**Kick-off: tethered rocket lander for flight-control trials**

A university group writes software for landing rockets and has nothing small to try it on. It wants an unmanned, peroxide-rocket vehicle that rises up to 1 m on tethers, tilts up to 15°, and lands on its own feet. We build one, to order, this year.

**Flight.** Site rules allow one litre of 85% hydrogen peroxide on board. On that it must hover for 6 s, with thrust of at least 1.3 times its weight to the end. While holding height it needs 25 N·m of tilting torque and 2 N·m of spin torque. The software corrects thrust 30 times a second. If the computer goes silent, the propellant feed must shut within 50 ms.

**Knocks.** It must land level at 2 m/s, or at 1 m/s leaning 10°, on concrete. One tether may snatch with 530 N. Neither may leave a lasting bend.

**Size and mass.** The pad inside the tether posts is 2.2 m square, and the transport rack is 1.1 m high. Two people carry the vehicle: 26 kg at most, ready to hop.

**What it must take.** The group supplies three PC/104 cards (90 × 96 mm), three rate gyros and an accelerometer. They run from a 12 V supply on board for three hours per charge, protected from spray. The electronics must come out as one unit without opening a propellant line. The site's cart fills through a size 6 quick coupling and charges with nitrogen to 41 bar.

**Money and shop.** Build cost should stay under $10,000, without the group's cards and sensors. We are a small machining and fabrication shop. We have no taps for taper threads and no furnace to restore the temper of welded parts.

# The design

**Holding height and attitude on one litre**

I size the thrust at the mass limit. At 26 kg, or 24.8 kg with the propellant gone, 1.3 times the weight is 316 N.

One central engine on a gimbal could give that, but it gives no spin torque, so it needs side jets as well. Its valve is also a problem. A small solenoid valve with a 3 mm seat has 4.1 N/mm² × 7.1 mm² = 29 N holding it shut. Four times the flow through one seat means about 116 N, far beyond a cheap 12 V coil. Four fixed thrusters, one on each arm of a cross, need 79 N each and give lift, tilt and spin together. Their valves are pulsed, so the pulse width sets the mean thrust. Four servo throttles would do the same for more money.

A 6.5 mm throat at 20 bar gives 2.0 × 33.2 × 1.42 = 94 N, taking 1.42 as the thrust coefficient. I expect 80 N when the tank pressure has fallen. At a radius of 445 mm, one thruster tilts the vehicle with 42 N·m at first and 36 N·m at the end.

For spin, opposite thrusters lean one way round and their neighbours the other. Late in a hop, at the 22.3 kg that I expect by then, one pair runs fully and gives 160 N. The other pair supplies the remaining 59 N of weight. The difference of 101 N at 3° gives 101 × sin 3° × 0.445 = 2.4 N·m. At 2° it would be 1.6, which is too little.

No thruster turns. All control in flight comes from four valve plungers with 1 mm of stroke. I use normally closed nitrous valves, 12 V and 4 A. I estimate 9 ms to open and 7 ms to close, in a period of 33 ms. With a hot coil and a low battery the pull is about 37 N, against up to 34 N of spring and pressure. That 9% rests on estimates, so the pull must be measured hot at 41 bar before release; if it falls short, the valves need a stronger coil.

Each chamber is turned from free-cutting brass, with a bed of silver-plated nickel foam between two drilled stainless plates. Copper alloys break peroxide down, so brass starts only below the stainless jet nipple. The chamber lies on the edges of a window in a 5 mm stainless bracket. A key in a groove takes the thrust, and two sprung bands hold the chamber as it swells.

**Peroxide down, nitrogen up**

A separate nitrogen bottle and regulator would hold the pressure steady, but they add mass and cost. A 2 litre tank in blowdown would halve its pressure, to about the chamber's own. I take a stock 7.6 litre aluminium nitrous bottle. One of 11 litres and the same width would be 170 mm longer and pass the rack's height. With one litre used, 41 × 6.6/7.6 = 36 bar, and cooling brings it to about 34.

The bottle stands neck down, so the liquid drains to an aluminium manifold screwed into the neck. A standpipe ends about 86 mm above the liquid and leads gas to a separate well for two vents, the burst disc and the transducer. The manifold's ten ports are parallel G1/8 on sealing rings, since we can't tap tapers. The valves come with 1/8 NPT ports, so the nipple has a turned taper stud. Four braided PTFE hoses run out to the valves. At 3.4 mm bore they carry 59 cm³/s at 6.5 m/s.

One vent is a hand valve with its knob outside the cradle. Alone, it would send someone up to a charged tank after a failed hop. So the other is a normally open solenoid valve, held shut through a ground line by a 12 V battery beside the crew's remote stop, well back from the tether posts. Switching it off there opens the vent, and so does a cut line, whether or not the vehicle has power. The standpipe's end stays in the gas even with the vehicle on its side. I expect the 1.2 mm orifice to empty the tank in about three minutes. If the line fails in a hop, seven seconds of leak cost some 18% of the gas and, as the rest cools, about 24% of the pressure, which leaves 320 × 0.76/219 = 1.1 times the weight to land on. The line must be live before the tank is filled.

**A frame that springs**

The pad would take feet out to 1,100 mm. Their centres stand at 860, well outside the jets, on foam blocks 180 mm high. A fifth block sits in the middle. With thrust still carrying the weight, a level landing at 2 m/s brings 23.5 × 2²/2 = 47 J. Shared by five blocks at a peak of 490 N each, that needs 2 × 9.4/490 = 38 mm of travel. An arm bends by about 26 mm of this and foam gives the rest. The middle block has no arm above it, so it takes more than its share and eases the others. I set 490 N as the load on a foot.

Each arm overhangs its brace by 450 mm, which makes 490 × 0.45 = 220 N·m. In aluminium tube 25 × 3 that is 217 MPa, against a yield of 275. A welded aluminium frame loses, because 6061-T6 drops to roughly half its yield beside a weld and we can't restore it. Steel tube 25 × 2 would hold, but four arms would weigh 1.9 kg more, most of my reserve. So the arms are unwelded. They are bolted into a welded steel hub and pinned to the forks of a welded steel cradle, and a bent arm can be changed.

The cradle is of steel tube 10 × 2: four spokes under the tank, four uprights round it, and four braces at 47°. In S355 an upright may just yield when a tether snatches, so the tube is normalised 4130, which yields at about 435 MPa. A seat at its centre takes the manifold, and a band holds the bottle to the uprights. An inner tube round the bottle's top softens a tip-over.

The shop's foam weighs 150 kg/m³, so sixteen holes are cored into each block from below. That halves a foot from 1.08 to 0.53 kg.

**Getting the electronics out**

The case goes under the tank, on a laser-cut tray over the hub. Above the tank its 6 kg would sit half a metre higher, where a tip-over lands on it. It is a bought polypropylene box, sealed at the rim and wherever something passes its wall. Four screws hold it down from below. With these out, its three plugs undone, and the vent line and transducer lead held aside, it rises 4.2 mm, so that the screw heads under its floor clear the lower cushion, then turns and slides out diagonally. The braces leave about 360 mm at lid height, and the case is 272 mm deep over its ribs and charging posts. Two steel straps round arm and spoke carry nothing and come off first.

A 12 V 7 Ah battery sits in the middle of a 3 mm chassis, with the cards beside it and the gyros on a milled block. One keyed connector feeds all four valves, through twin leads with slack loops along the arms. The lid switches' leads run by the hinge. A watchdog drops the coil relay and the switching transistors 31 ms after the computer's last heartbeat.

**Building one**

At one vehicle no mould or die pays. Flat pieces are laser cut, round ones turned and tubes sawn. The bottle, valves, hoses and case are stock goods.

The cross is bolted up first. The tank is fitted in its cradle with deck and upper cushion, and the cradle is pinned to the arms. Then come foot plates, brackets and bench-built thrusters, the case, leads and hoses, and last the foam blocks and tethers. A thruster comes off with two bands, one hose nut and the coil's nut; the coil stays on its lead.

**What holds and what doesn't**

- Size: met, 1,936 × 1,936 × 978 mm over the heads of the foot ties, inside the pad's 2,200 and the rack's 1,100.
- Mass: met on paper. My nominal figure is 20.6 kg, but the pieces add up to about 23.5 kg, largely through the heavy foam, and I use that here. I carry 1.2 kg for the propellant; at 85% a litre weighs nearer 1.4 kg, which still passes.
- Thrust to weight: met by calculation, 1.6 at first and 320/219 = 1.46 at the end.
- Hover: met by calculation. 0.63 cm³ per N·s × 225 N = 142 cm³/s, so 7 s against 6.
- Torque at constant height: met by calculation, at least 31 N·m in tilt against 25, about a diagonal at the end, and 2.4 N·m in spin against 2. Spin needs 76 N a thruster at the end, 5% below the 80 N that I expect, so the bench firings must confirm it. If the vehicle grew to the full 26 kg, spin would fall to 1.8 N·m and tilt to about 24, so later additions must stay light.
- Hop of 1 m and 15° of tilt: to be tested on the tethers.
- 30 corrections a second: to be tested.
- Feed shut in 50 ms: 31 + 7 = 38 ms, to be tested.
- Landings: to be tested. In both the arms hold on paper, at up to 217 of 275 MPa. I estimate up to 300 MPa in the cradle, of 435 if the welds keep it, but stiff foam and a slack bottle band together could take a spoke's root past yield. The band must stay tight.
- Tether snatch of 530 N: to be tested. The arm sees 177 MPa. An upright sees up to about 355, so the 4130 holds if a welded sample keeps 355/435 = 82% of its yield. Until one has shown that, the cradle is inspected after such an abort.
- Three hours per charge: met on paper. A 7 Ah lead-acid battery gives about 6 Ah at this rate, and 6/1.5 A = 4 h, less 0.03 Ah a hop for the valves.
- Spray protection: to be tested. The case is sealed, and so are the two in-line plugs outside it, as plain ones would let spray into the lines of the remote stop and the transducer.
- Electronics out as a unit, and the cart's coupling and pressure: met. No propellant line is opened, the coupling is size 6, and 41 bar lies below the burst disc's 62 and the valves' 100.
- Cost: not costed. The stock bottle, valves and case, and blowdown without a regulator, serve it, but parts and hours must be added up against the $10,000 before release.

Some limits stay open. A free fall from 1 m, as when the feed shuts at the top, will bend arms. We have yet to ask the group whether changing them will do; if not, the feet need more travel. A foot must not be proof-loaded with the hub held fast, because the cradle would yield first. Two frame modes, estimated at 26 and 36 Hz, lie close to the valves' 30 Hz, so the frame's shaking must be worked out before release, and arms or cradle changed to move these modes away if it is too much. One hazard I don't accept. The brass wall's temperature over repeated hops is untested. It must be measured in bench firings behind a screen, as hot brass may give way at 20 bar. In storage the 25 A fuse comes out, as the driver board draws a little current even when switched off.

The welded sample, the measurement of the valves' pull, a trial of the remote vent with nitrogen alone and the bench firings come before the design's release.

design.py (build123d, millimetres) builds the pieces and their assembly, and ends with product, the parts list, where each made piece names the folder of its shop programs. Its other words: bodies: what moves as one, the first standing still; joins: how the copies of a body hold; joints: a tree, each at 0 in the pose drawn; after: joints that move first; holds_by: the pair that keeps a setting, or hand, or load; lifts_off: kept on by its weight, or free to be pulled out; stops: copies that meet at the end of a range; springs: their two ends; cables: drawn only; order: each copy with the way it comes from, and how far; show: about six seconds of the product at work; yearly: how many are made in a year; spec: the ratings, loads, sizes and flows of such a product; turn: leaves its place by turning; drives: what moves each axis; balances: it walks, flies, swims or balances. Part 1 of 3:

FILE: design.py
"""Tethered peroxide lander: four pulsed thrusters on a cross frame, round an inverted bottle and an electronics case."""

import math

from build123d import *


CLEAR_M3, CLEAR_M4, CLEAR_M5, CLEAR_M6, LEAD_IN = 3.4, 4.5, 5.5, 6.6, 0.3

# Feet
BLOCK, BLOCK_H, FOOT_R = 200, 180, 860  # the arms spring, so that all five blocks share a landing
CORE_D, CORE_PITCH, CORE_ROWS, CORE_DEPTH = 42, 47, 4, 160  # cored from below, as the stock foam is four times as heavy as packing foam
PLATE_T, FOOT_PLATE, PLATE_CORNER = 1.5, 150, 4
FOOT_SCREW_R = (795, 840)
NUT_POCKET, NUT_POCKET_H = 10, 10
TIE_W, TIE_T, TIE_Y, TIE_BITE, TIE_HEAD, TIE_HEAD_Z = 7.6, 1.5, -17, 8, 8, 24

# Frame: aluminium arms, bolted into a welded steel hub and pinned to a welded steel cradle. No weld weakens an arm, and a bent one is changed.
# An arm yields at 620 N on its foot. A level landing at 2 m/s, or one at 1 m/s and 10 degrees, bends it as 490 N would at most.
ARM_D, ARM_TIP, ROD_D, UPRIGHT_TOP = 25, 865, 10, 760
ARM_WALL, ARM_ROOT, ARM_HOLE, ARM_FLAT, ARM_FLAT_L = 3, 25, 5.2, 0.7, 54  # the flat seats the thruster's bracket
ROD_WALL, NOTCH_BACK, WELD_VENT = 2, 2, 3  # the notches' ears are cut back; closed tubes vent into the uprights
END_PLUG_HEAD, END_PLUG_DEEP, END_PLUG_TIGHT = 3, 11, 0.04
ARM_Z = BLOCK_H + PLATE_T + ARM_D / 2
ARM_TOP = ARM_Z + ARM_D / 2
HUB, HUB_WALL, HUB_CORNER, HUB_VENT = 40, 3, 6, 8
ARM_SOCKET_D, ARM_SOCKET_BORE, ARM_SOCKET_L, ARM_SOCKET_LEAD, ARM_SCREW_R = 28, 25.2, 80, 0.5, 60
HUB_Z, HUB_H = ARM_Z - ARM_SOCKET_D / 2, ARM_SOCKET_D - 2 * PLATE_T
CENTRE_PLATE, CLINCH_HOLE = 150, 6.4
CENTRE_BLOCK_H = HUB_Z - PLATE_T
BRACE_ANGLE, BRACE_FOOT_R = 47, 410  # where its axis meets the arm's
FORK_T, FORK_W, FORK_GAP, FORK_REACH, FORK_BEND = 2.5, 16, 25.4, 26, 3  # from its pin to the inside of its web
SEAT_D, SEAT_BORE, SEAT_H, SEAT_FLOOR, SEAT_CHAMFER = 27, 21, 13, 3, 0.5

# Case between its cushions, under the deck. Four screws hold it down on a tray; with these out it slides free.
CUSHION_L, CUSHION_W, CUSHION_T, CUSHION_CORNER = 400, 290, 10, 3
CUSHION_HOLE, CUSHION_WINDOW, CUSHION_WINDOW_CORNER, DECK_WASHER, DECK_WASHER_T = 12, (240, 176), 20, 30, 1.5
TRAY_L, TRAY_W, TRAY_CORNER, CASE_PLAY = 252, 220, 8, 3
CASE_SPACER_D, CASE_SPACER_H, CASE_SPACER_TIGHT = 8, 8, 0.3  # the lower cushion grips the spacers
WALL_CORD, WALL_SEAL_H, WALL_GROOVE_W = 1, 0.8, 1.3  # a seal under all that passes the case's wall, squeezed by a fifth
CASE_L, CASE_W, CASE_R, CASE_EDGE, BASE_H, LID_H = 300, 236, 24, 8, 69, 58
CASE_WALL = 3
RIM, RIM_H = 6, 6
RIB_X, RIB_T, RIB_OUT = (56, 106), 4, 14
CASE_PIN_D, CASE_PIN_OUT, LATCH_DROP, HINGE_DROP = 3, 10, 26, 5
CASE_SEAL_D, CASE_GROOVE_W, CASE_GROOVE_H = 2.5, 3.2, 2
DECK_D, DECK_T = 380, 0.8
RIM_BREAK = 0.2  # on both sides of deck and tray
CASE_BAND_R, CASE_BAND_SPREAD, CASE_BAND_BOW, CASE_BAND_EASE, TAIL_DROP, TAIL_CURL = 228, 52, 22, 36, 45, 50
TRAY_Z = HUB_Z + ARM_SOCKET_D
TRAY_TOP = TRAY_Z + PLATE_T
CASE_Z = TRAY_TOP + CASE_SPACER_H + WALL_SEAL_H
SEAM_Z = CASE_Z + BASE_H
CASE_TOP = SEAM_Z + LID_H
DECK_Z = TRAY_TOP + 2 * CUSHION_T + BASE_H + LID_H + CASE_PLAY
SEAT_Z = DECK_Z + DECK_T
SPOKE_Z = SEAT_Z + ROD_D / 2
LATCH_X, LATCH_W = sum(RIB_X) / 2, RIB_X[1] - RIB_X[0] - RIB_T - 1

# Bottle and bumper
BOTTLE_D, BOTTLE_TOP, BOTTLE_CORNER, SHOULDER_Z, NECK_D, NECK_Z = 175, 892, 40, 555, 44, 440
BOTTLE_WALL, FILL_DEPTH = 7.5, 79  # one litre stands so deep in the shoulder
NECK_THREAD, NECK_PITCH, NECK_LENGTH, NECK_LEAD = 28.575, 2.117, 22, 1.5  # 1.125-12 UNF cylinder neck
NECK_RING, NECK_CORD, NECK_RECESS, NECK_RECESS_H = 28.17, 3.53, 35.6, 2.8  # the neck's standard gland, for an AS568-216 ring
BUMPER_D, BUMPER_SECTION, BUMPER_WALL = 270, 95, 1.5
TAPE_W, TAPE_T, TAPE_FROM, TAPE_LAP, TAPE_TURN = 48, 0.3, 778, 28, 8
BAND_W, BAND_T, BOTTLE_BAND_Z = 12.7, 0.7, 711
CRADLE_PLAY = 0.5  # the band draws the uprights in by this
UPRIGHT_R = (BOTTLE_D + ROD_D) / 2 + CRADLE_PLAY
BUMPER_R = (BUMPER_D - BUMPER_SECTION) / 2
BUMPER_Z = BOTTLE_TOP - BOTTLE_CORNER + math.sqrt((BOTTLE_CORNER + BUMPER_SECTION / 2) ** 2 - (BUMPER_R - BOTTLE_D / 2 + BOTTLE_CORNER) ** 2)

# Braces, spokes and uprights, from axis to axis, worked out from the angle
BRACE_SLOPE = math.radians(BRACE_ANGLE)
BRACE_L = (BRACE_FOOT_R - UPRIGHT_R) / math.cos(BRACE_SLOPE)
BRACE_HEAD_Z = ARM_Z + BRACE_L * math.sin(BRACE_SLOPE)
SPOKE_L = BRACE_FOOT_R - (SPOKE_Z - ARM_Z) / math.tan(BRACE_SLOPE)
UPRIGHT_L = UPRIGHT_TOP - END_PLUG_HEAD - SPOKE_Z
ROD_CUTS = {  # sawn from and to, along z; notches and vents as (height, angle to the axis, diameter)
    "brace": (NOTCH_BACK, BRACE_L - FORK_REACH - FORK_T, [(0, 90 - BRACE_ANGLE, ROD_D)], []),
    "spoke": (SEAT_D / 2 - NOTCH_BACK, SPOKE_L - NOTCH_BACK, [(0, 90, SEAT_D), (SPOKE_L, BRACE_ANGLE, ROD_D)], [(UPRIGHT_R, -90, WELD_VENT)]),
    "upright": (NOTCH_BACK, UPRIGHT_L, [(0, 90, ROD_D)], [(BRACE_HEAD_Z - SPOKE_Z - ROD_D / 2 * math.tan(BRACE_SLOPE), 90, WELD_VENT)]),
}

# Plumbing
NPT, NPT_TIP, NPT_PITCH, NPT_TAPER = 10.29, 10, 0.941, 1 / 16  # 1/8-27 NPT of the valves' ports: nominal, and over the crests at a stud's tip; sealed with PTFE tape
PIPE, PIPE_PITCH, PIPE_DRILL, PORT_RING_D = 9.73, 0.907, 8.8, 14  # G1/8 on a DIN 7603 ring in manifold and caps
STUD_IN, STUD_PROUD, STUD_LEAD, PORT_TAPPED = 7, 1.5, 0.6, 9  # the bought fittings' standard stud
FLARE, FLARE_PITCH, FLARE_LENGTH, FLARE_CONE, FLARE_BASE, FLARE_TIP = 11.11, 1.27, 10, 3, 9.5, 5  # size 4, 37 degree flare, 7/16-20
FITTING_AF, FITTING_HEX, FITTING_BORE = 14, 5, 4
ELBOW_W, ELBOW_H, ELBOW_REACH = 12, 18, 20
UNION_REACH = STUD_PROUD + FITTING_HEX + FLARE_LENGTH + FLARE_CONE
HOSE_D, HOSE_BORE, HOSE_SEAT, HOSE_END_L, HOSE_LEAD = 6, 3.4, 6, 17, 40
MANIFOLD_AF, MANIFOLD_TURN = 40, -45
PILOT_D, PILOT_L, PILOT_LEAD, DECK_SCREW, PILOT_TAPPED, PILOT_DRILLED = 20, 11, 1, 6, 12.5, 15  # it stands on the seat's floor
MANIFOLD_Z = SEAT_Z + SEAT_FLOOR + PILOT_L
MANIFOLD_H = NECK_Z - MANIFOLD_Z
NECK_RELIEF_D, NECK_RELIEF_L = 26, 4.15
# The liquid comes down a gallery round a standpipe. The standpipe leads the gas down to a well of its own, under the gallery's floor.
GALLERY_D, GALLERY_FROM, WELL_FROM, WELL_TAPPED, PORT_DRILLED, GAS_PORT_DRILLED, GAS_WAY = 16, 22, 8.5, 9.5, 13, 10.5, 4
STANDPIPE_D, STANDPIPE_BORE, STANDPIPE_TOP = 12, 6, 640  # it ends 85 over the liquid
STANDPIPE_THREAD, STANDPIPE_PITCH, STANDPIPE_STUD, STANDPIPE_RELIEF_D, STANDPIPE_RELIEF_L = 10, 1, 8, 8.6, 1.6  # M10 x 1, sealed with PTFE tape
STANDPIPE_L = STANDPIPE_TOP - MANIFOLD_Z - GALLERY_FROM
FILTER_D, FILTER_H, FILTER_WALL = 7.5, 5, 0.5  # one on each union, between the fill port and the valve
LIQUID_PORTS = {  # bearing of the hexagon's face, height above the manifold's foot
    "hose +X": (30, 53), "hose +Y": (150, 53), "hose -X": (150, 32), "hose -Y": (330, 24), "gauge": (210, 24), "fill": (30, 32),
}
GAS_PORTS = {"transducer": (30, 11), "vent": (90, 11), "burst disc": (150, 11), "remote vent": (270, 11)}
PORTS = LIQUID_PORTS | GAS_PORTS
VENT_REACH, VENT_KNOB, VENT_OUTLET, VENT_BARB = 76, 20, 11, 20  # the knob stands outside the cradle, 60 from the outlet
REMOTE_VENT_W, REMOTE_VENT_Z, REMOTE_COIL_D, REMOTE_COIL_TOP = 22, 16, 26, 38  # its body's middle lies so far from the manifold's face
GAUGE_D, GAUGE_T, GAUGE_REACH = 38, 20, 28
TRANSDUCER_L = 55
ELBOW_BEARINGS = (-145, -80, 50, 97)
HOSE_WAYS = (  # from the manifold out to the thrusters on +X, +Y, -X and -Y
    [(185, -42, 437), (270, -48, 415), (340, -42, 366)],
    [(-32, 190, 440), (-27, 255, 388), (-24, 320, 346)],
    [(-60, 112, 400), (-145, 102, 396), (-230, 82, 414), (-315, 66, 404), (-378, 45, 358)],
    [(30, -170, 390), (27, -285, 330)],
)

# Thrusters, from the nozzle's exit up
THRUSTER_R, NOZZLE_Z = 445, 175
CANT = 3  # about the arm, by turns one way and the other, for spin
CHAMBER_D, CHAMBER_L, LIP_D, LIP_L, WAIST_D, WAIST_Z = 32, 96, 15, 2, 11, 10
THROAT_D, EXIT_D, CONE_ANGLE = 6.5, 12, 15
PLENUM_D, PLENUM_Z, SHELF_Z, BED_D, DISC_D = 18, 20, 34, 21, 20.8
RETAINER_T, RETAINER_HOLE, SPREADER_T, SPREADER_HOLE = 3, 2.5, 2, 1
HOLE_RINGS = ((3.7, 6), (7.3, 12))  # radius and number, round one hole in the middle
PACK_H, PACK_DISCS, PACK_PORE = 40, 20, 1.5  # squeezed from 75
CAP_AF, CAP_H = 30, 9
CAP_THREAD, CAP_PITCH, CAP_THREAD_L, CHAMBER_TAPPED, CHAMBER_DRILLED = 24, 1.5, 16, 14.5, 17  # M24 x 1.5
MOUTH_D, MOUTH_H = 24.4, 2.5  # room for the run-out of the cap's thread
CAP_RECESS_D, CAP_RECESS_H, NIPPLE_IN, CAP_TAPPED, CAP_DRILLED = 18, 1.5, 10, 11.5, 14
HOT_SEAL_D, HOT_SEAL_T = 29, 2  # DIN 7603
JET_D, JET_L, JET_ORIFICE, JET_MOUTH, JET_MOUTH_L, JET_SEAT = 5.95, 5, 1.5, 3, 2.5, 6  # the flow presses it onto its seat
THROAT_Z = (EXIT_D - THROAT_D) / 2 / math.tan(math.radians(CONE_ANGLE))
PACK_Z = SHELF_Z + RETAINER_T
SPREADER_Z = PACK_Z + PACK_H
CAP_Z = CHAMBER_L + HOT_SEAL_T
CAP_REACH = CAP_Z - SPREADER_Z - SPREADER_T
NIPPLE_Z = CAP_Z + CAP_H - NIPPLE_IN
NIPPLE_HEX_Z = NIPPLE_IN + STUD_PROUD
NIPPLE_L = NIPPLE_HEX_Z + FITTING_HEX + STUD_PROUD + STUD_IN
# The chamber lies on the edges of a window in its bracket, as in a vee. A key across the window takes the thrust, in a groove under the upper band.
BRACKET_T, BRACKET_L, BRACKET_BAR, BRACKET_W, BRACKET_H, BRACKET_SCREWS, BRACKET_NOTCH = 5, 52, 18, 30, 56, 36, 1
WINDOW_W, WINDOW_FROM, KEY_H, KEY_GROOVE_D, KEY_GROOVE_H = 16, -3, 5.7, 27.4, 6
CHAMBER_BANDS = (23, 44)
KEY_Z = CHAMBER_BANDS[1] - KEY_GROOVE_H / 2
KEY_GROOVE_Z = ARM_Z + KEY_Z - NOZZLE_Z
BRACKET_Y = ARM_D / 2 - ARM_FLAT
VEE_DEPTH = math.sqrt(CHAMBER_D ** 2 - WINDOW_W ** 2) / 2
THRUSTER_Y = BRACKET_Y + BRACKET_T + VEE_DEPTH

# Solenoid valves, along the plunger from the line of the ports
VALVE_D, VALVE_FLATS, VALVE_BACK, VALVE_TOP = 28, 25, -9, 14
COIL_D, COIL_L, COIL_NUT_H = 26, 28, 5
VALVE_FLOOR, VALVE_SEAT_Z, VALVE_SEAT_D, VALVE_ORIFICE, VALVE_ROOM, VALVE_WAY, VALVE_FEED_X = 7, 8, 3, 2.4, 12, 3, 4.3
STEM_THREAD, STEM_Z, STEM_D, STEM_BORE, STEM_STUD = 18, 9, 12, 11, 6
CORE_SPIGOT, FLUX_WASHER_T = 3, 2
STEM_RING, STEM_CORD, STEM_GROOVE_H = 13, 1.5, 1.2
PLUNGER_D, PLUNGER_L, PLUNGER_FACE_D, PLUNGER_FACE_T, STROKE = 10.9, 20, 6, 2, 1
SPRING_D, SPRING_WIRE, SPRING_POCKET = 4.4, 0.5, 10
VALVE_Z = NIPPLE_Z + NIPPLE_L - STUD_IN + VALVE_FLATS / 2
CORE_Z = VALVE_SEAT_Z + PLUNGER_L + STROKE
SPRING_Z = VALVE_SEAT_Z + PLUNGER_L - SPRING_POCKET
COIL_END = VALVE_TOP + COIL_L

# The case's front wall: across, and height above the ground
PANEL_L, PANEL_W, PANEL_T, PANEL_Z, SWITCH_X, SWITCH_HOLE = 102, 22, 1, 307, 30, 6.2
SOCKET_AT, SOCKET_HOLE = (-14, 266), 20.2
POSTS_AT, POST_HOLE, POST_FLATS, POST_STUD, POST_WASHER_T = ((20, 272), (20, 253)), 8, 6.5, 20, 2
GLANDS_AT, BREATHER_Z = ((-38, 247), (38, 262)), 325  # the glands point inward; the breather is in the back wall
BLANK_AT = (-120, 250)  # a sealed screw shuts a spare hole
GLAND_D, GLAND_PITCH, GLAND_HOLE, GLAND_AF, GLAND_H, GLAND_STUD, GLAND_NUT_AF, GLAND_NUT_H = 12.5, 1.27, 12.7, 15, 21, 9, 18, 5  # PG7
SOCKET_D, SWITCH_D, LEAD_D = 20, 6, 3
LEAD_PLUG_L, LEAD_PLUG_W, LEAD_PLUG_T = 46, 15, 11
FRONT_Y = -CASE_W / 2

# Inside the case
CHASSIS_L, CHASSIS_W, CHASSIS_T, CHASSIS_CORNER, CHASSIS_POST_H = 284, 220, 3, 18, 12
CORNER_POSTS, INNER_POSTS = (236, 204), (73, 100)  # the inner four carry the battery, and their screws' heads stop it sideways
CARD_WINDOW, POWER_WINDOW, BATTERY_WINDOW, CHASSIS_WINDOW_CORNER = (62, 66), (62, 42), (40, 76), 8
BATTERY_L, BATTERY_W, BATTERY_H, BATTERY_Y, BATTERY_CORNER, BATTERY_TABS = 151, 65, 94, 8, 4, (23, -62)
TAB_T, TAB_W, TAB_H, BOOT_T, BOOT_W, BOOT_H, BOOT_TIGHT = 0.8, 6.3, 6, 5, 10, 7.5, 0.05
FUSE_L, FUSE_W, FUSE_T, FUSE_DROP = 30, 14, 10, 12
FUSES_AT = (((BATTERY_W + FUSE_T) / 2, -36), (22, BATTERY_Y - (BATTERY_L + FUSE_W) / 2))
CLIP_W, CLIP_T, CLIP_BORE, CLIP_REACH, CLIPS_AT = 10, 2, 3, 9, ((-45, 305), (45, 305))  # on the lid's back wall, by the hinge
STRAP_W, STRAP_T, STRAP_BEND, STRAP_PLAY, STRAP_FOOT, STRAP_HOLE_IN = 25, 1.5, 1.5, 0.5, 22, 7
PAD_L, PAD_T, PAD_SQUEEZE = 120, 6, 2
BOARD_T, BOARD_HOLE, STANDOFF_H = 1.6, 3.2, 15
PC104_L, PC104_W, PC104_HOLES = 90, 96, ((-40, -42.9), (40, -42.9), (-36.2, 42.9), (37.5, 42.9))  # PC/104 card
POWER_L, POWER_W, POWER_HOLES = 90, 70, ((-40, -30), (40, -30), (-40, 30), (40, 30))
STACK_AT, DRIVER_AT, POWER_AT, GYRO_BLOCK_AT = (-92, 48), (92, -48), (-92, -55), (92, 60)
DRIVER_PLUGS = {"battery": (-37, 14), "coils": (4, -40), "computer": (12, 42), "arm": (-24, 42), "stop": (-12, 42)}
POWER_PLUGS = {"battery": (38, 8), "switch": (24, -28), "charge": (8, -28), "computer": (-22, 28), "sensors": (-6, 28)}
GYRO_BLOCK, GYRO_BLOCK_SCREWS, GYRO_BLOCK_TAPPED, GYRO_BLOCK_DRILLED = 40, 22, 9, 11.5
SENSOR_L, SENSOR_W, SENSOR_H, SENSOR_FLANGE, SENSOR_FLANGE_T, SENSOR_SCREWS, SENSOR_TAPPED, SENSOR_DRILLED = 22, 24, 16, 38, 3, 30, 6, 8
CHASSIS_Z = CASE_Z + CASE_WALL + CHASSIS_POST_H
CHASSIS_TOP = CHASSIS_Z + CHASSIS_T
BATTERY_TOP = CHASSIS_TOP + BATTERY_H
BOARD_Z = CHASSIS_TOP + STANDOFF_H
STACK_PITCH = STANDOFF_H + BOARD_T
STRAP_SPAN = BATTERY_L + 2 * STRAP_PLAY
STRAP_H = BATTERY_H + PAD_T - PAD_SQUEEZE
STRAP_SCREW_Y = STRAP_SPAN / 2 + STRAP_FOOT - STRAP_HOLE_IN
CORNER_POSTS_AT, INNER_POSTS_AT = [[(i * x / 2, middle + j * y / 2) for i in (-1, 1) for j in (-1, 1)] for (x, y), middle in ((CORNER_POSTS, 0), (INNER_POSTS, BATTERY_Y))]
CHASSIS_POSTS_AT = CORNER_POSTS_AT + INNER_POSTS_AT
STANDOFFS_AT = [(at[0] + x, at[1] + y) for at, holes in ((STACK_AT, PC104_HOLES), (DRIVER_AT, PC104_HOLES), (POWER_AT, POWER_HOLES)) for x, y in holes]
SENSOR_FACES = (  # gyros about Z, X and Y, then the accelerometer; the screws of neighbours pass each other
    Pos(0, 0, GYRO_BLOCK),
    Pos(GYRO_BLOCK / 2, 0, GYRO_BLOCK / 2) * Rot(0, 90, 0) * Rot(0, 0, 90),
    Pos(0, -GYRO_BLOCK / 2, GYRO_BLOCK / 2) * Rot(90, 0, 0) * Rot(0, 0, 90),
    Pos(-GYRO_BLOCK / 2, 0, GYRO_BLOCK / 2) * Rot(0, -90, 0) * Rot(0, 0, 90),
)

# Flight. One litre runs for seven seconds of hover, while the tank falls from 41 to 34 bar. Each jet passes 59 cm3/s at first, for 94 N,
# and 51 cm3/s at last, for 80 N. Thrust starts at 1.6 times the weight; one thruster tilts with 42 N m, and a pair spins with 4.4 N m.
HOP, TILT, SPIN = 1000, 15, 45  # within the tethers
THRUST, TANK_BAR, CHAMBER_BAR, GAS_HEAT = 94, 41, 20, 650
LANDING, SNATCH = 490, 530  # N on one foot, and in one tether when the valves stick open
KNOT_R, TETHER_D, TETHER_RUN, TETHER_Y = 750, 4, (800, 950), -112

UP = (Align.CENTER, Align.CENTER, Align.MIN)
DRILL_POINT = math.tan(math.radians(31)) / 2  # height of a 118 degree point, by the drill's diameter


# ---------------------------------------------------------------- features that many pieces share

def boss(d, start, end, mode=Mode.ADD):
    with Locations((0, 0, start)):
        Cylinder(d / 2, end - start, align=UP, mode=mode)


def bore(d, start, end):
    boss(d, start, end, Mode.SUBTRACT)


def hexagon(across_flats, z=0, turn=0):
    with BuildSketch(Plane.XY.offset(z)) as sketch:
        RegularPolygon(across_flats / 2, 6, major_radius=False, rotation=turn)
    return sketch.sketch


def half_section(*points):
    """The half section of a round piece, from (diameter, z) pairs."""
    with BuildSketch(Plane.XZ) as sketch:
        Polygon(*[(d / 2, z) for d, z in points], align=None)
    return sketch.sketch


def break_rim(plate):
    chamfer([edge for face in plate.faces().filter_by(Plane.XY) for edge in face.outer_wire().edges()], RIM_BREAK)


def polar(r, degrees, centre=(0, 0)):
    return centre[0] + r * math.cos(math.radians(degrees)), centre[1] + r * math.sin(math.radians(degrees))


def taut_loop(circles, thickness):
    """The section of a band drawn tight round circles (centre, radius), listed anticlockwise."""
    normals = [math.degrees(math.atan2(b[1] - a[1], b[0] - a[0]) - math.acos((ra - rb) / math.dist(a, b)))
               for (a, ra), (b, rb) in zip(circles, circles[1:] + circles[:1])]
    with BuildSketch() as loop:
        for grow, mode in ((thickness, Mode.ADD), (0, Mode.SUBTRACT)):
            with BuildLine():
                for k, (centre, r) in enumerate(circles):
                    comes, goes = normals[k - 1], normals[k]
                    following, r_next = circles[(k + 1) % len(circles)]
                    ThreePointArc(*[polar(r + grow, a, centre) for a in (comes, comes + (goes - comes) % 360 / 2, goes)])
                    Line(polar(r + grow, goes, centre), polar(r_next + grow, goes, following))
            make_face(mode=mode)
    return loop.sketch


def pipe_stud(tip=PIPE, taper=0):
    """A threaded stud that enters a port whose face is z = 0."""
    revolve(half_section((0, -STUD_IN), (tip - 2 * STUD_LEAD, -STUD_IN), (tip + STUD_LEAD * taper, STUD_LEAD - STUD_IN),
                         (tip + (STUD_IN + STUD_PROUD) * taper, STUD_PROUD), (0, STUD_PROUD)), Axis.Z)


def flare_stud(tip):
    """The half section of a size 4 flare stud whose cone ends at z = tip."""
    root = tip - FLARE_CONE - FLARE_LENGTH
    return half_section((0, root - 1), (FLARE, root - 1), (FLARE, tip - FLARE_CONE), (FLARE_BASE, tip - FLARE_CONE), (FLARE_TIP, tip), (0, tip))


def disc_holes():
    return [(0, 0)] + [polar(r, 360 * k / count + 180 / count * (count > 6)) for r, count in HOLE_RINGS for k in range(count)]


# ---------------------------------------------------------------- frame and feet

def arm_holes(cant):
    """For the bracket, for the brace's fork, and upright for hub and foot; z is each hole's axis."""
    return [*[Pos(THRUSTER_R + side * BRACKET_SCREWS / 2, 0, 0) * Rot(-90, 0, 0) for side in (-1, 1)], Pos(BRACE_FOOT_R, 0, 0) * Rot(-90 - cant, 0, 0),
            *[Pos(r, 0, 0) * Rot(-cant, 0, 0) for r in (ARM_SCREW_R, *FOOT_SCREW_R)]]


def make_arm(cant):
    """Its flat faces +y. It is mounted turned by the thruster's cant, so the other holes are turned back by as much."""
    with BuildPart() as arm:
        with BuildSketch(Plane.YZ.offset(ARM_ROOT)):
            Circle(ARM_D / 2)
            Circle(ARM_D / 2 - ARM_WALL, mode=Mode.SUBTRACT)
        extrude(amount=ARM_TIP - END_PLUG_HEAD - ARM_ROOT)
        with Locations(Pos(THRUSTER_R, BRACKET_Y, 0) * Rot(-90, 0, 0)):
            Box(ARM_FLAT_L, ARM_D, ARM_WALL, align=UP, mode=Mode.SUBTRACT)
        with Locations(*arm_holes(cant)):
            bore(ARM_HOLE, -ARM_D, ARM_D)
    return arm.part


def make_x_arm():
    return make_arm(CANT)


def make_y_arm():
    return make_arm(-CANT)


def make_hub():
    with BuildPart() as hub:
        with BuildSketch():
            RectangleRounded(HUB, HUB, HUB_CORNER)
            RectangleRounded(HUB - 2 * HUB_WALL, HUB - 2 * HUB_WALL, HUB_CORNER - HUB_WALL, mode=Mode.SUBTRACT)
        extrude(amount=HUB_H)
    return hub.part


def make_hub_cap():
    """Closes the hub, and carries the bending from one socket across to the other."""
    with BuildPart() as cap:
        with BuildSketch():
            RectangleRounded(HUB, HUB, HUB_CORNER)
            Circle(HUB_VENT / 2, mode=Mode.SUBTRACT)
        extrude(amount=PLATE_T)
    return cap.part


def make_arm_socket():
    with BuildPart() as socket:
        boss(ARM_SOCKET_D, 0, ARM_SOCKET_L)
        bore(ARM_SOCKET_BORE, 0, ARM_SOCKET_L)
        chamfer(socket.edges().filter_by(GeomType.CIRCLE).group_by(Axis.Z)[-1].sort_by(SortBy.RADIUS)[0], ARM_SOCKET_LEAD)
        with Locations(Pos(0, 0, ARM_SCREW_R - HUB / 2) * Rot(0, 90, 0)):
            bore(CLEAR_M5, -ARM_SOCKET_D, ARM_SOCKET_D)
    return socket.part


def make_centre_plate():
    with BuildPart() as plate:
        with BuildSketch():
            Circle(CENTRE_PLATE / 2)
            with PolarLocations(ARM_SCREW_R, 4):
                Circle(CLINCH_HOLE / 2, mode=Mode.SUBTRACT)
        extrude(amount=PLATE_T)
    return plate.part


def make_tray():
    with BuildPart() as tray:
        with BuildSketch():
            RectangleRounded(TRAY_L, TRAY_W, TRAY_CORNER)
            with PolarLocations(ARM_SCREW_R, 4):
                Circle(CLEAR_M5 / 2, mode=Mode.SUBTRACT)
            with Locations(*CORNER_POSTS_AT):
                Circle(CLEAR_M4 / 2, mode=Mode.SUBTRACT)
        extrude(amount=PLATE_T)
        break_rim(tray)
    return tray.part


def make_fork():
    """A brace's foot, astride the arm; its pin lies along y, and z runs up the brace."""
    inside, outside = FORK_GAP / 2, FORK_GAP / 2 + FORK_T
    with BuildPart() as fork:
        with BuildSketch(Plane.YZ):
            for half, top, radius, mode in ((outside, FORK_REACH + FORK_T, FORK_BEND + FORK_T, Mode.ADD), (inside, FORK_REACH, FORK_BEND, Mode.SUBTRACT)):
                RectangleRounded(2 * half, 2 * top, radius, mode=mode)
        extrude(amount=FORK_W / 2, both=True)
        with BuildSketch(Plane.XZ):
            with Locations((0, FORK_REACH)):
                SlotCenterToCenter(2 * FORK_REACH, FORK_W, rotation=90)
            Circle(CLEAR_M5 / 2, mode=Mode.SUBTRACT)
        extrude(amount=outside, both=True, mode=Mode.INTERSECT)
    return fork.part


def make_seat():
    with BuildPart() as seat:
        boss(SEAT_D, 0, SEAT_H)
        bore(SEAT_BORE, SEAT_FLOOR, SEAT_H)
        chamfer(seat.edges().filter_by(GeomType.CIRCLE).group_by(Axis.Z)[-1], SEAT_CHAMFER)
        bore(CLEAR_M6, 0, SEAT_FLOOR)
    return seat.part


def notched_tube(start, end, notches, vents):
    with BuildPart() as tube:
        boss(ROD_D, start, end)
        bore(ROD_D - 2 * ROD_WALL, start, end)
        for cuts, reach in ((notches, -2 * ARM_D), (vents, 0)):
            for z, angle, d in cuts:
                with Locations(Pos(0, 0, z) * Rot(0, angle, 0)):
                    bore(d, reach, 2 * ARM_D)
    return tube.part


def make_spoke():
    return notched_tube(*ROD_CUTS["spoke"])


def make_upright():
    return notched_tube(*ROD_CUTS["upright"])


def make_brace():
    return notched_tube(*ROD_CUTS["brace"])


def end_plug(d, wall):
    """A ribbed plug whose head lies on the tube's end, z = 0."""
    grip = d - 2 * wall + END_PLUG_TIGHT
    with BuildPart() as plug:
        boss(d, 0, END_PLUG_HEAD)
        fillet(plug.edges().group_by(Axis.Z)[-1], 1)
        boss(grip - 2, -END_PLUG_DEEP, 0)
        with Locations(*[(0, 0, -END_PLUG_DEEP * k / 4.6) for k in range(1, 5)]):
            boss(grip, 0, 0.9)
        bore(grip - 4.4, -END_PLUG_DEEP, 0)
    return plug.part


def make_deck():
    with BuildPart() as deck:
        with BuildSketch():
            Circle(DECK_D / 2)
            Circle(CLEAR_M6 / 2, mode=Mode.SUBTRACT)
        extrude(amount=DECK_T)
        break_rim(deck)
    return deck.part


def make_foot_plate():
    with BuildPart() as plate:
        with BuildSketch():
            RectangleRounded(FOOT_PLATE, FOOT_PLATE, PLATE_CORNER)
            with Locations(*[(r - FOOT_R, 0) for r in FOOT_SCREW_R]):
                Circle(CLEAR_M5 / 2, mode=Mode.SUBTRACT)
        extrude(amount=PLATE_T)
    return plate.part


def cored_block(height, nuts):
    """With pockets in its top for the nuts under its plate."""
    with BuildPart() as block:
        Box(BLOCK, BLOCK, height, align=UP)
        with GridLocations(CORE_PITCH, CORE_PITCH, CORE_ROWS, CORE_ROWS):
            bore(CORE_D, 0, CORE_DEPTH)
            with Locations((0, 0, CORE_DEPTH)):
                Cone(CORE_D / 2, 0, CORE_D * DRILL_POINT, align=UP, mode=Mode.SUBTRACT)
        with Locations(*nuts):
            bore(NUT_POCKET, height - NUT_POCKET_H, height)
    return block.part


CENTRE_NUTS, FOOT_NUTS = [polar(ARM_SCREW_R, 90 * k) for k in range(4)], [(r - FOOT_R, 0) for r in FOOT_SCREW_R]


def make_centre_block():
    return cored_block(CENTRE_BLOCK_H, CENTRE_NUTS)


def make_foot():
    return cored_block(BLOCK_H, FOOT_NUTS)


def make_tether():
    """The stretch of rope that lies beside a foot; the rest is among the cables."""
    with BuildPart() as rope:
        boss(TETHER_D, *TETHER_RUN)
    return rope.part


def cushion_blank():
    with BuildPart() as cushion:
        with BuildSketch():
            RectangleRounded(CUSHION_L, CUSHION_W, CUSHION_CORNER)
        extrude(amount=CUSHION_T)
    return cushion.part


def make_lower_cushion():
    with BuildPart() as cushion:
        add(cushion_blank())
        with Locations(*CENTRE_NUTS, *INNER_POSTS_AT):  # room for the heads of the arms' screws and of the case's floor screws
            bore(CUSHION_HOLE, 0, CUSHION_T)
        with Locations(*CORNER_POSTS_AT):
            bore(CASE_SPACER_D - CASE_SPACER_TIGHT, 0, CUSHION_T)
    return cushion.part


def make_upper_cushion():
    """A frame, which meets the lid where its walls stiffen it."""
    with BuildPart() as cushion:
        add(cushion_blank())
        with BuildSketch():
            RectangleRounded(*CUSHION_WINDOW, CUSHION_WINDOW_CORNER)
        extrude(amount=CUSHION_T, mode=Mode.SUBTRACT)
    return cushion.part


def make_foot_tie():
    """Two ties linked into one loop, which bites into the foam at the corners and underneath."""
    x, low, high = BLOCK / 2 - TIE_BITE, TIE_T + TIE_BITE, BLOCK_H + PLATE_T - TIE_BITE
    with BuildPart() as tie:
        extrude(taut_loop([(centre, TIE_BITE) for centre in ((x, low), (x, high), (-x, high), (-x, low))], TIE_T), amount=TIE_W / 2, both=True)
        with Locations(*[(side * (BLOCK + TIE_HEAD) / 2, TIE_HEAD_Z) for side in (-1, 1)]):
            Box(TIE_HEAD, 11, 12)
    return tie.part


def band(circles):
    with BuildPart() as strip:
        extrude(taut_loop(circles, BAND_T), amount=BAND_W / 2, both=True)
    return strip.part


def make_bottle_band():
    return band([c for k in range(4) for c in ((polar(UPRIGHT_R, 90 * k), ROD_D / 2), ((0, 0), BOTTLE_D / 2))])


def make_chamber_band():
    back, edge = -VEE_DEPTH - BRACKET_T, BRACKET_W / 2 - BRACKET_NOTCH
    return band([((0, 0), CHAMBER_D / 2), ((-edge, back), 0.03), ((edge, back), 0.03)])


def make_case_band():
    """A loop round spoke and arm past the case's end, which bows out between them; its free tail hangs from the screw and curls under the arm."""
    x, low, high = CASE_BAND_SPREAD / 2, ARM_Z + CASE_BAND_EASE, SPOKE_Z - CASE_BAND_EASE
    bows = [((side * (x - CASE_BAND_BOW), z), CASE_BAND_BOW) for side, z in ((1, low), (1, high), (-1, high), (-1, low))]
    with BuildPart() as strip:
        add(band([((0, ARM_Z), ARM_D / 2), *bows[:2], ((0, SPOKE_Z), ROD_D / 2), *bows[2:]]))
        with BuildSketch():
            with Locations((x - TAIL_CURL, low - TAIL_DROP)):
                Circle(TAIL_CURL + BAND_T)
                Circle(TAIL_CURL, mode=Mode.SUBTRACT)
                Rectangle(2 * TAIL_CURL, 2 * TAIL_CURL, align=(Align.MIN, Align.MAX), mode=Mode.INTERSECT)
            with Locations((x, low)):
                Rectangle(BAND_T, TAIL_DROP, align=(Align.MIN, Align.MAX))
        extrude(amount=BAND_W / 2, both=True)
    return strip.part


def make_band_screw():
    """Housing and worm of a band clamp; the band lies on x = 0."""
    with BuildPart() as screw:
        with Locations((BAND_T + 1.5, 0, 0)):
            Box(3, 16, BAND_W + 2)
        with Locations(Pos(6, 0, 0) * Rot(90, 0, 0)):
            Cylinder(4.5, 16)
        extrude(Pos(6, 0, 0) * Rot(90, 0, 0) * hexagon(7), amount=14)
    return screw.part


def make_sprung_screw():
    """A band's screw with three disc springs under its head, which give way as the hot chamber swells."""
    with BuildPart() as screw:
        add(make_band_screw())
        with Locations(*[Pos(6, -8.5 - k, 0) * Rot(90, 0, 0) for k in range(3)]):
            Cylinder(5, 0.6)
    return screw.part


# ---------------------------------------------------------------- tank

def make_bottle():
    r, shoulder = BOTTLE_D / 2, SHOULDER_Z - NECK_Z
    with BuildPart() as bottle:
        for wall, neck, mode in ((0, NECK_D / 2, Mode.ADD), (BOTTLE_WALL, NECK_THREAD / 2, Mode.SUBTRACT)):
            top, root = BOTTLE_TOP - NECK_Z - wall, (neck, shoulder - math.sqrt((r - wall) ** 2 - neck ** 2))
            with BuildSketch(Plane.XZ):
                with BuildLine():
                    Polyline((0, top), (0, 0), (neck, 0), root)
                    RadiusArc(root, (r - wall, shoulder), wall - r)
                    Line((r - wall, shoulder), (r - wall, top - BOTTLE_CORNER + wall))
                    RadiusArc((r - wall, top - BOTTLE_CORNER + wall), (r - BOTTLE_CORNER, top), wall - BOTTLE_CORNER)
                    Line((r - BOTTLE_CORNER, top), (0, top))
                make_face()
            revolve(axis=Axis.Z, mode=mode)
            if not wall:
                fillet(bottle.edges().filter_by(GeomType.CIRCLE).group_by(Axis.Z)[1], 12)
        bore(NECK_RECESS, 0, NECK_RECESS_H)
    return bottle.part


def make_propellant():
    r, lean = BOTTLE_D / 2 - BOTTLE_WALL - 0.1, math.tan(math.radians(TILT + 1))
    with BuildPart() as liquid:
        Sphere(r)
        split(bisect_by=Plane.XY.offset(FILL_DEPTH - r), keep=Keep.BOTTOM)
        revolve(half_section((0, 0), (STANDPIPE_D + 1, 0), (STANDPIPE_D + 1 + 2 * r * lean, -r), (0, -r)), Axis.Z, mode=Mode.SUBTRACT)
    return liquid.part


def make_bumper():
    with BuildPart() as bumper:
        Torus(BUMPER_R, BUMPER_SECTION / 2)
        Torus(BUMPER_R, BUMPER_SECTION / 2 - BUMPER_WALL, mode=Mode.SUBTRACT)
    return bumper.part


def make_tape():
    """Two strips cross over the bumper; turns round the bottle hold their ends. z = 0 is the bumper's middle."""
    leaves, low = BOTTLE_TOP - BOTTLE_CORNER - BUMPER_Z, TAPE_FROM - BUMPER_Z
    touches = math.degrees(math.acos(BUMPER_SECTION / 2 / -leaves)) - 90
    with BuildPart() as tape:
        with BuildSketch(Plane.XZ):
            for grow, mode in ((TAPE_T, Mode.ADD), (0, Mode.SUBTRACT)):
                ring = [polar(BUMPER_SECTION / 2 + grow, a, (BUMPER_R, 0)) for a in (touches, 0, 90)]
                with BuildLine():
                    ThreePointArc(*ring)
                    Polyline(ring[2], (0, ring[2][1]), (0, low), (BOTTLE_D / 2 + grow, low), (BOTTLE_D / 2 + grow, leaves - grow), ring[0])
                make_face(mode=mode)
        revolve(axis=Axis.Z)
        lap = [(BOTTLE_D + 2 * TAPE_T * layers, low + TAPE_W - down) for layers, down in ((1, 0), (1, TAPE_LAP), (2, TAPE_LAP), (2, 0))]
        revolve(half_section(*lap), Axis.Z)  # where the second turn laps the first
        with Locations((0, 0, leaves - 2)):
            with GridLocations(BUMPER_D + TAPE_W, BUMPER_D + TAPE_W, 2, 2):
                Box(BUMPER_D, BUMPER_D, BUMPER_D, align=UP, mode=Mode.SUBTRACT)
    return tape.part


def port_place(name):
    """On the manifold's face, z pointing out."""
    bearing, height = PORTS[name]
    return Rot(0, 0, bearing) * Pos(MANIFOLD_AF / 2, 0, height) * Rot(0, 90, 0)


def make_manifold():
    top = MANIFOLD_H + NECK_LENGTH
    with BuildPart() as manifold:
        extrude(hexagon(MANIFOLD_AF), amount=MANIFOLD_H)
        revolve(half_section((0, -PILOT_L), (PILOT_D - 2 * PILOT_LEAD, -PILOT_L), (PILOT_D, PILOT_LEAD - PILOT_L), (PILOT_D, 0), (0, 0)), Axis.Z)
        revolve(half_section((0, MANIFOLD_H), (NECK_RELIEF_D, MANIFOLD_H), (NECK_RELIEF_D, MANIFOLD_H + NECK_RELIEF_L),
                             (NECK_THREAD, MANIFOLD_H + NECK_RELIEF_L), (NECK_THREAD, top - NECK_LEAD), (NECK_THREAD - 2 * NECK_LEAD, top), (0, top)), Axis.Z)
        bore(GALLERY_D, GALLERY_FROM, top)
        bore(STANDPIPE_THREAD - STANDPIPE_PITCH, WELL_FROM, GALLERY_FROM)
        bore(STANDPIPE_THREAD, GALLERY_FROM - WELL_TAPPED, GALLERY_FROM)
        bore(DECK_SCREW, -PILOT_L, PILOT_TAPPED - PILOT_L)
        bore(DECK_SCREW - 1, -PILOT_L, PILOT_DRILLED - PILOT_L)
        for ports, drilled in ((LIQUID_PORTS, PORT_DRILLED), (GAS_PORTS, GAS_PORT_DRILLED)):
            with Locations(*[port_place(name) for name in ports]):
                bore(PIPE, -PORT_TAPPED, 0)
                bore(PIPE_DRILL, -drilled, 0)
                with Locations(Pos(0, 0, -drilled) * Rot(180, 0, 0)):
                    Cone(PIPE_DRILL / 2, 0, PIPE_DRILL * DRILL_POINT, align=UP, mode=Mode.SUBTRACT)
        with Locations(*[port_place(name) for name in GAS_PORTS]):
            bore(GAS_WAY, GAS_WAY / 2 - MANIFOLD_AF / 2, 0)
    return manifold.part


STANDPIPE_STUD_OUTLINE = [(STANDPIPE_THREAD - 1.6, -STANDPIPE_STUD), (STANDPIPE_THREAD, 0.8 - STANDPIPE_STUD), (STANDPIPE_THREAD, -STANDPIPE_RELIEF_L)]


def make_standpipe():
    """z = 0 is its shoulder, which seats on the gallery's floor."""
    with BuildPart() as pipe:
        revolve(half_section((STANDPIPE_BORE, -STANDPIPE_STUD), *STANDPIPE_STUD_OUTLINE, (STANDPIPE_RELIEF_D, -STANDPIPE_RELIEF_L), (STANDPIPE_RELIEF_D, 0),
                             (STANDPIPE_D, 0), (STANDPIPE_D, STANDPIPE_L), (STANDPIPE_BORE, STANDPIPE_L)), Axis.Z)
    return pipe.part


def make_filter():
    """A thimble of mesh on the tip of a union's stud; its meshes are drawn as holes."""
    with BuildPart() as thimble:
        boss(FILTER_D, -FILTER_H, 0)
        bore(FILTER_D - 2 * FILTER_WALL, FILTER_WALL - FILTER_H, 0)
        with PolarLocations(2, 5):
            bore(1.8, -FILTER_H, 0)
        with Locations(*[Pos(0, 0, -FILTER_H / 2) * Rot(0, 0, a) * Rot(0, 90, 0) for a in (0, 60, 120)]):
            Cylinder(1.25, FILTER_D + 1, mode=Mode.SUBTRACT)
    return thimble.part


def o_ring(inside, cord):
    with BuildPart() as ring:
        Torus((inside + cord) / 2, cord / 2)
    return ring.part


def make_gauge_case():
    with BuildPart() as gauge:
        pipe_stud()
        with Locations((0, 0, STUD_PROUD)):
            Box(FITTING_AF, FITTING_AF, 10, align=UP)
        with Locations(Pos(0, 0, GAUGE_REACH) * Rot(-90, 0, 0)):
            Cylinder(GAUGE_D / 2, GAUGE_T)
            bore(GAUGE_D - 4, GAUGE_T / 2 - 3, GAUGE_T / 2)
        bore(2, -STUD_IN, 4)
    return gauge.part


def make_gauge_dial():
    with BuildPart() as dial:
        boss(GAUGE_D - 4, 0, 1)
        with BuildSketch(Plane.XY.offset(1)):
            with PolarLocations(GAUGE_D / 2 - 5, 11, 45, 270, endpoint=True):
                Rectangle(3, 0.6)
        extrude(amount=-0.3, mode=Mode.SUBTRACT)
        with BuildSketch(Plane.XY.offset(1)):  # the pointer, at rest
            Circle(2)
            with Locations(Rot(0, 0, -45) * Pos(5, 0, 0)):
                Rectangle(14, 0.8)
        extrude(amount=0.8)
    return dial.part


def make_fill_coupling():
    """A size 6 quick coupling whose poppet shuts when the cart's hose comes off."""
    with BuildPart() as coupling:
        pipe_stud()
        extrude(hexagon(FITTING_AF, STUD_PROUD), amount=14)
        revolve(half_section((0, 15), (13, 15), (13, 30), (17, 32), (17, 46), (15, 47), (15, 50), (18, 51), (18, 64), (14, 66), (14, 72), (0, 72)), Axis.Z)
        bore(5, -STUD_IN, 40)
        bore(9.5, 52, 72)
    return coupling.part


def make_burst_disc():
    with BuildPart() as plug:
        pipe_stud()
        extrude(hexagon(FITTING_AF, STUD_PROUD), amount=10)
        boss(12, 10, 20)
        bore(5, -STUD_IN, 8)
        bore(5, 9, 17)
        with Locations(Pos(0, 0, 15) * Rot(90, 0, 0)):
            Cylinder(1.5, 14, mode=Mode.SUBTRACT)
    return plug.part


def make_vent_valve():
    """A needle valve with a long stem, and a barb for the vent line."""
    with BuildPart() as valve:
        pipe_stud()
        extrude(hexagon(FITTING_AF, STUD_PROUD, 30), amount=18)
        boss(6, 19, VENT_REACH - 6)
        with BuildSketch(Plane.XY.offset(VENT_REACH - 6)):
            Circle(VENT_KNOB / 2)
            with PolarLocations(VENT_KNOB / 2 + 0.3, 16):
                Circle(0.9, mode=Mode.SUBTRACT)
        extrude(amount=6)
        bore(3, -STUD_IN, 6)
        with Locations(Pos(0, 0, VENT_OUTLET) * Rot(-90, 0, 0)):
            boss(4.5, 4, VENT_BARB)
            for z in (VENT_BARB - 8, VENT_BARB - 4):
                with Locations((0, 0, z)):
                    Cone(2.8, 2.25, 3, align=UP)
            bore(2.5, 0, VENT_BARB)
    return valve.part


def make_remote_vent():
    """A solenoid valve that opens when its current stops; drawn shut, with its coil on top and its outlet outward."""
    with BuildPart() as valve:
        pipe_stud()
        extrude(hexagon(FITTING_AF, STUD_PROUD), amount=4)
        with Locations((0, 0, REMOTE_VENT_Z)):
            Box(REMOTE_VENT_W, REMOTE_VENT_W, REMOTE_VENT_W)
        with Locations(Pos(0, 0, REMOTE_VENT_Z) * Rot(0, -90, 0)):
            boss(REMOTE_COIL_D, REMOTE_VENT_W / 2 - 1, REMOTE_COIL_TOP)
        bore(3, -STUD_IN, REMOTE_VENT_Z - 4)
        bore(4, REMOTE_VENT_Z + 4, REMOTE_VENT_Z + REMOTE_VENT_W / 2)
    return valve.part


def make_transducer():
    with BuildPart() as transducer:
        pipe_stud()
        extrude(hexagon(16, STUD_PROUD, 30), amount=8)
        revolve(half_section((0, 9), (16, 9), (16, TRANSDUCER_L - 10), (8, TRANSDUCER_L - 7), (7, TRANSDUCER_L), (0, TRANSDUCER_L)), Axis.Z)
        bore(3, -STUD_IN, 4)
    return transducer.part


def make_union():
    with BuildPart() as union:
        pipe_stud()
        extrude(hexagon(FITTING_AF, STUD_PROUD), amount=FITTING_HEX)
        revolve(flare_stud(UNION_REACH), Axis.Z)
        bore(FITTING_BORE, -STUD_IN, UNION_REACH)
    return union.part


def make_elbow():
    branch = Pos(0, 0, ELBOW_H) * Rot(0, 90, 0)
    with BuildPart() as elbow:
        pipe_stud(NPT_TIP, NPT_TAPER)
        with Locations((0, 0, STUD_PROUD)):
            Box(FITTING_AF, ELBOW_W, ELBOW_H + 5, align=UP)
        fillet(elbow.edges().filter_by(Axis.Y).group_by(Axis.Z)[-1].sort_by(Axis.X)[0], 8)
        revolve(branch * flare_stud(ELBOW_REACH), Axis((0, 0, ELBOW_H), (1, 0, 0)))
        bore(FITTING_BORE, -STUD_IN, ELBOW_H + 1)
        with Locations(branch):
            bore(FITTING_BORE, -1, ELBOW_REACH)
    return elbow.part


def make_hose_end():
    """Swivel nut and ferrule; z = 0 is the tip of the flare that it seats on."""
    with BuildPart() as end:
        extrude(hexagon(14, -11), amount=14)
        revolve(half_section((0, 3), (10.5, 3), (10.5, HOSE_END_L - 2), (8, HOSE_END_L), (0, HOSE_END_L)), Axis.Z)
        revolve(half_section((0, -11), (FLARE, -11), (FLARE, -FLARE_CONE), (FLARE_BASE, -FLARE_CONE), (FLARE_TIP, 0), (HOSE_BORE, 0), (HOSE_BORE, HOSE_SEAT),
                             (HOSE_D, HOSE_SEAT), (HOSE_D, HOSE_END_L), (0, HOSE_END_L)), Axis.Z, mode=Mode.SUBTRACT)
    return end.part

def make_hose(k):
    """Straight in its ferrules, and rounded as widely as it goes at each corner of its way."""
    start, end = Plane(UNION_TIPS[k]), Plane(ELBOW_TIPS[k])
    corners = [start.offset(HOSE_SEAT).origin, start.offset(HOSE_LEAD).origin, *map(Vector, HOSE_WAYS[k]), end.offset(HOSE_LEAD).origin, end.offset(HOSE_SEAT).origin]
    with BuildPart() as hose:
        with BuildLine() as way:
            here = corners[0]
            for before, corner, after in zip(corners, corners[1:], corners[2:]):
                comes, goes = corner - before, after - corner
                reach = 0.48 * min(comes.length, goes.length)
                Line(here, corner - comes.normalized() * reach)
                here = corner + goes.normalized() * reach
                TangentArc(corner - comes.normalized() * reach, here, tangent=comes)
            Line(here, corners[-1])
        with BuildSketch(start.offset(HOSE_SEAT)):
            Circle(HOSE_D / 2)
            Circle(HOSE_BORE / 2, mode=Mode.SUBTRACT)
        sweep(path=way.wire())
    return hose.part


# ---------------------------------------------------------------- thruster

CHAMBER_OUTLINE = [(LIP_D, 0), (LIP_D, LIP_L), (WAIST_D, WAIST_Z), (CHAMBER_D, WAIST_Z + (CHAMBER_D - WAIST_D) / 2), (CHAMBER_D, CHAMBER_L)]


def make_chamber():
    with BuildPart() as chamber:
        revolve(half_section((0, 0), *CHAMBER_OUTLINE, (0, CHAMBER_L)), Axis.Z)
        revolve(half_section((0, 0), (EXIT_D, 0), (THROAT_D, THROAT_Z), (THROAT_D, PLENUM_Z - (PLENUM_D - THROAT_D) * DRILL_POINT),
                             (PLENUM_D, PLENUM_Z), (PLENUM_D, SHELF_Z), (0, SHELF_Z)), Axis.Z, mode=Mode.SUBTRACT)
        bore(BED_D, SHELF_Z, CHAMBER_L)
        bore(CAP_THREAD - CAP_PITCH, CHAMBER_L - CHAMBER_DRILLED, CHAMBER_L)
        bore(CAP_THREAD, CHAMBER_L - CHAMBER_TAPPED, CHAMBER_L)
        bore(MOUTH_D, CHAMBER_L - MOUTH_H, CHAMBER_L)
        groove = [(d, KEY_GROOVE_Z + z) for d, z in ((KEY_GROOVE_D, 0), (CHAMBER_D, 0), (CHAMBER_D, KEY_GROOVE_H), (KEY_GROOVE_D, KEY_GROOVE_H))]
        revolve(half_section(*groove), Axis.Z, mode=Mode.SUBTRACT)
    return chamber.part


def make_retaining_plate():
    """Lies on the shelf, where the squeezed pack holds it."""
    with BuildPart() as plate:
        revolve(half_section((0, 0), (DISC_D - 2 * LEAD_IN, 0), (DISC_D, LEAD_IN), (DISC_D, RETAINER_T), (0, RETAINER_T)), Axis.Z)
        with Locations(*disc_holes()):
            bore(RETAINER_HOLE, 0, RETAINER_T)
    return plate.part


def make_spreading_plate():
    with BuildPart() as plate:
        boss(DISC_D, 0, SPREADER_T)
        with Locations(*disc_holes()):
            bore(SPREADER_HOLE, 0, SPREADER_T)
    return plate.part


def make_catalyst_pack():
    """A stack of plated foam discs; their pores are drawn as straight ways."""
    pitch = PACK_H / PACK_DISCS
    with BuildPart() as pack:
        edge = [p for k in range(PACK_DISCS) for p in ((BED_D - 0.6, k * pitch), (BED_D, (k + 0.5) * pitch))]
        revolve(half_section((0, 0), *edge, (BED_D - 0.6, PACK_H), (0, PACK_H)), Axis.Z)
        with Locations(*disc_holes()):
            bore(PACK_PORE, 0, PACK_H)
    return pack.part


def make_hot_seal():
    return washer(CAP_THREAD + 0.2, HOT_SEAL_D, HOT_SEAL_T)


CAP_SPIGOT = [(DISC_D - 2 * LEAD_IN, -CAP_REACH), (DISC_D, LEAD_IN - CAP_REACH), (DISC_D, -CAP_THREAD_L), (CAP_THREAD - 2, -CAP_THREAD_L), (CAP_THREAD, 1 - CAP_THREAD_L), (CAP_THREAD, 0)]
CAP_CROWN = [(CAP_AF + 5, CAP_H - 2), (CAP_AF - 2, CAP_H)]


def make_cap():
    with BuildPart() as cap:
        extrude(hexagon(CAP_AF), amount=CAP_H)
        revolve(half_section((0, 0), (CAP_CROWN[0][0], 0), *CAP_CROWN, (0, CAP_H)), Axis.Z, mode=Mode.INTERSECT)
        revolve(half_section((0, -CAP_REACH), *CAP_SPIGOT, (0, 0)), Axis.Z)  # its nose squeezes the pack
        bore(CAP_RECESS_D, -CAP_REACH, CAP_RECESS_H - CAP_REACH)
        bore(FITTING_BORE, -CAP_REACH, CAP_H)
        bore(PIPE_DRILL, CAP_H - CAP_DRILLED, CAP_H)
        bore(PIPE, CAP_H - CAP_TAPPED, CAP_H)
    return cap.part


NPT_STUD = [(NPT_TIP - 2 * STUD_LEAD, 0), *[(NPT_TIP + down * NPT_TAPER, -down) for down in (STUD_LEAD, STUD_IN + STUD_PROUD)]]


def make_jet_nipple():
    with BuildPart() as nipple:
        revolve(half_section((0, 0), (PIPE - 2 * STUD_LEAD, 0), (PIPE, STUD_LEAD), (PIPE, NIPPLE_HEX_Z), (0, NIPPLE_HEX_Z)), Axis.Z)
        revolve(half_section((0, NIPPLE_L), *[(d, NIPPLE_L + z) for d, z in NPT_STUD], (0, NIPPLE_HEX_Z + FITTING_HEX)), Axis.Z)
        extrude(hexagon(FITTING_AF, NIPPLE_HEX_Z), amount=FITTING_HEX)
        bore(FITTING_BORE, 0, NIPPLE_L)
        bore(JET_SEAT, NIPPLE_L - JET_L, NIPPLE_L)
    return nipple.part


def make_jet():
    with BuildPart() as jet:
        revolve(half_section((JET_ORIFICE, 0), (JET_D - 2 * LEAD_IN, 0), (JET_D, LEAD_IN), (JET_D, JET_L), (JET_MOUTH, JET_L), (JET_MOUTH, JET_L - JET_MOUTH_L),
                             (JET_ORIFICE, JET_L - JET_MOUTH_L - (JET_MOUTH - JET_ORIFICE) * DRILL_POINT)), Axis.Z)
    return jet.part


def make_bracket():
    with BuildPart() as bracket:
        with BuildSketch() as outline:
            RectangleRounded(BRACKET_L, BRACKET_BAR, PLATE_CORNER)
            with Locations((0, BRACKET_H / 2)):
                RectangleRounded(BRACKET_W, BRACKET_H, PLATE_CORNER)
            fillet(outline.vertices().filter_by(lambda v: abs(abs(v.X) - BRACKET_W / 2) + abs(v.Y - BRACKET_BAR / 2) < 0.01), PLATE_CORNER)
            with Locations(*[(side * BRACKET_W / 2, y) for side in (-1, 1) for y in CHAMBER_BANDS]):  # the bands lie in notches
                Rectangle(2 * BRACKET_NOTCH, BAND_W + 1, mode=Mode.SUBTRACT)
            for low, high in ((WINDOW_FROM, KEY_Z), (KEY_Z + KEY_H, BRACKET_H + KEY_H)):  # the window, below and above the key
                with Locations((0, (low + high) / 2)):
                    Rectangle(WINDOW_W, high - low, mode=Mode.SUBTRACT)
            with GridLocations(BRACKET_SCREWS, 0, 2, 1):
                Circle(CLEAR_M5 / 2, mode=Mode.SUBTRACT)
        extrude(amount=BRACKET_T)
    return bracket.part


# ---------------------------------------------------------------- solenoid valve: inlet at +x, outlet at -x

def make_valve_base():
    port_floor = VALVE_FLATS / 2 - STUD_IN
    with BuildPart() as base:
        with BuildSketch(Plane.XY.offset(VALVE_BACK)):
            Circle(VALVE_D / 2)
            Rectangle(VALVE_FLATS, VALVE_D, mode=Mode.INTERSECT)
        extrude(amount=VALVE_TOP - VALVE_BACK)
        chamfer(base.faces().sort_by(Axis.Z)[0].edges(), 1)
        bore(STEM_THREAD, STEM_Z, VALVE_TOP)
        bore(VALVE_ROOM, VALVE_FLOOR, STEM_Z)
        revolve(half_section((STEM_RING, STEM_Z), (STEM_RING, STEM_Z - STEM_GROOVE_H), (STEM_RING + 4, STEM_Z - STEM_GROOVE_H), (STEM_RING + 4, STEM_Z)), Axis.Z, mode=Mode.SUBTRACT)
        boss(VALVE_SEAT_D, VALVE_FLOOR, VALVE_SEAT_Z)
        bore(VALVE_ORIFICE, -1, VALVE_SEAT_Z)
        with Locations((VALVE_FEED_X, 0, 0)):
            bore(VALVE_WAY, -1, VALVE_FLOOR)
        for turn, way_from in ((90, VALVE_FEED_X - 1), (-90, -1)):
            with Locations(Rot(0, turn, 0)):
                with Locations((0, 0, port_floor)):
                    Cone(NPT_TIP / 2, (NPT_TIP + STUD_IN * NPT_TAPER) / 2, STUD_IN, align=UP, mode=Mode.SUBTRACT)
                bore(VALVE_WAY, way_from, port_floor)
    return base.part
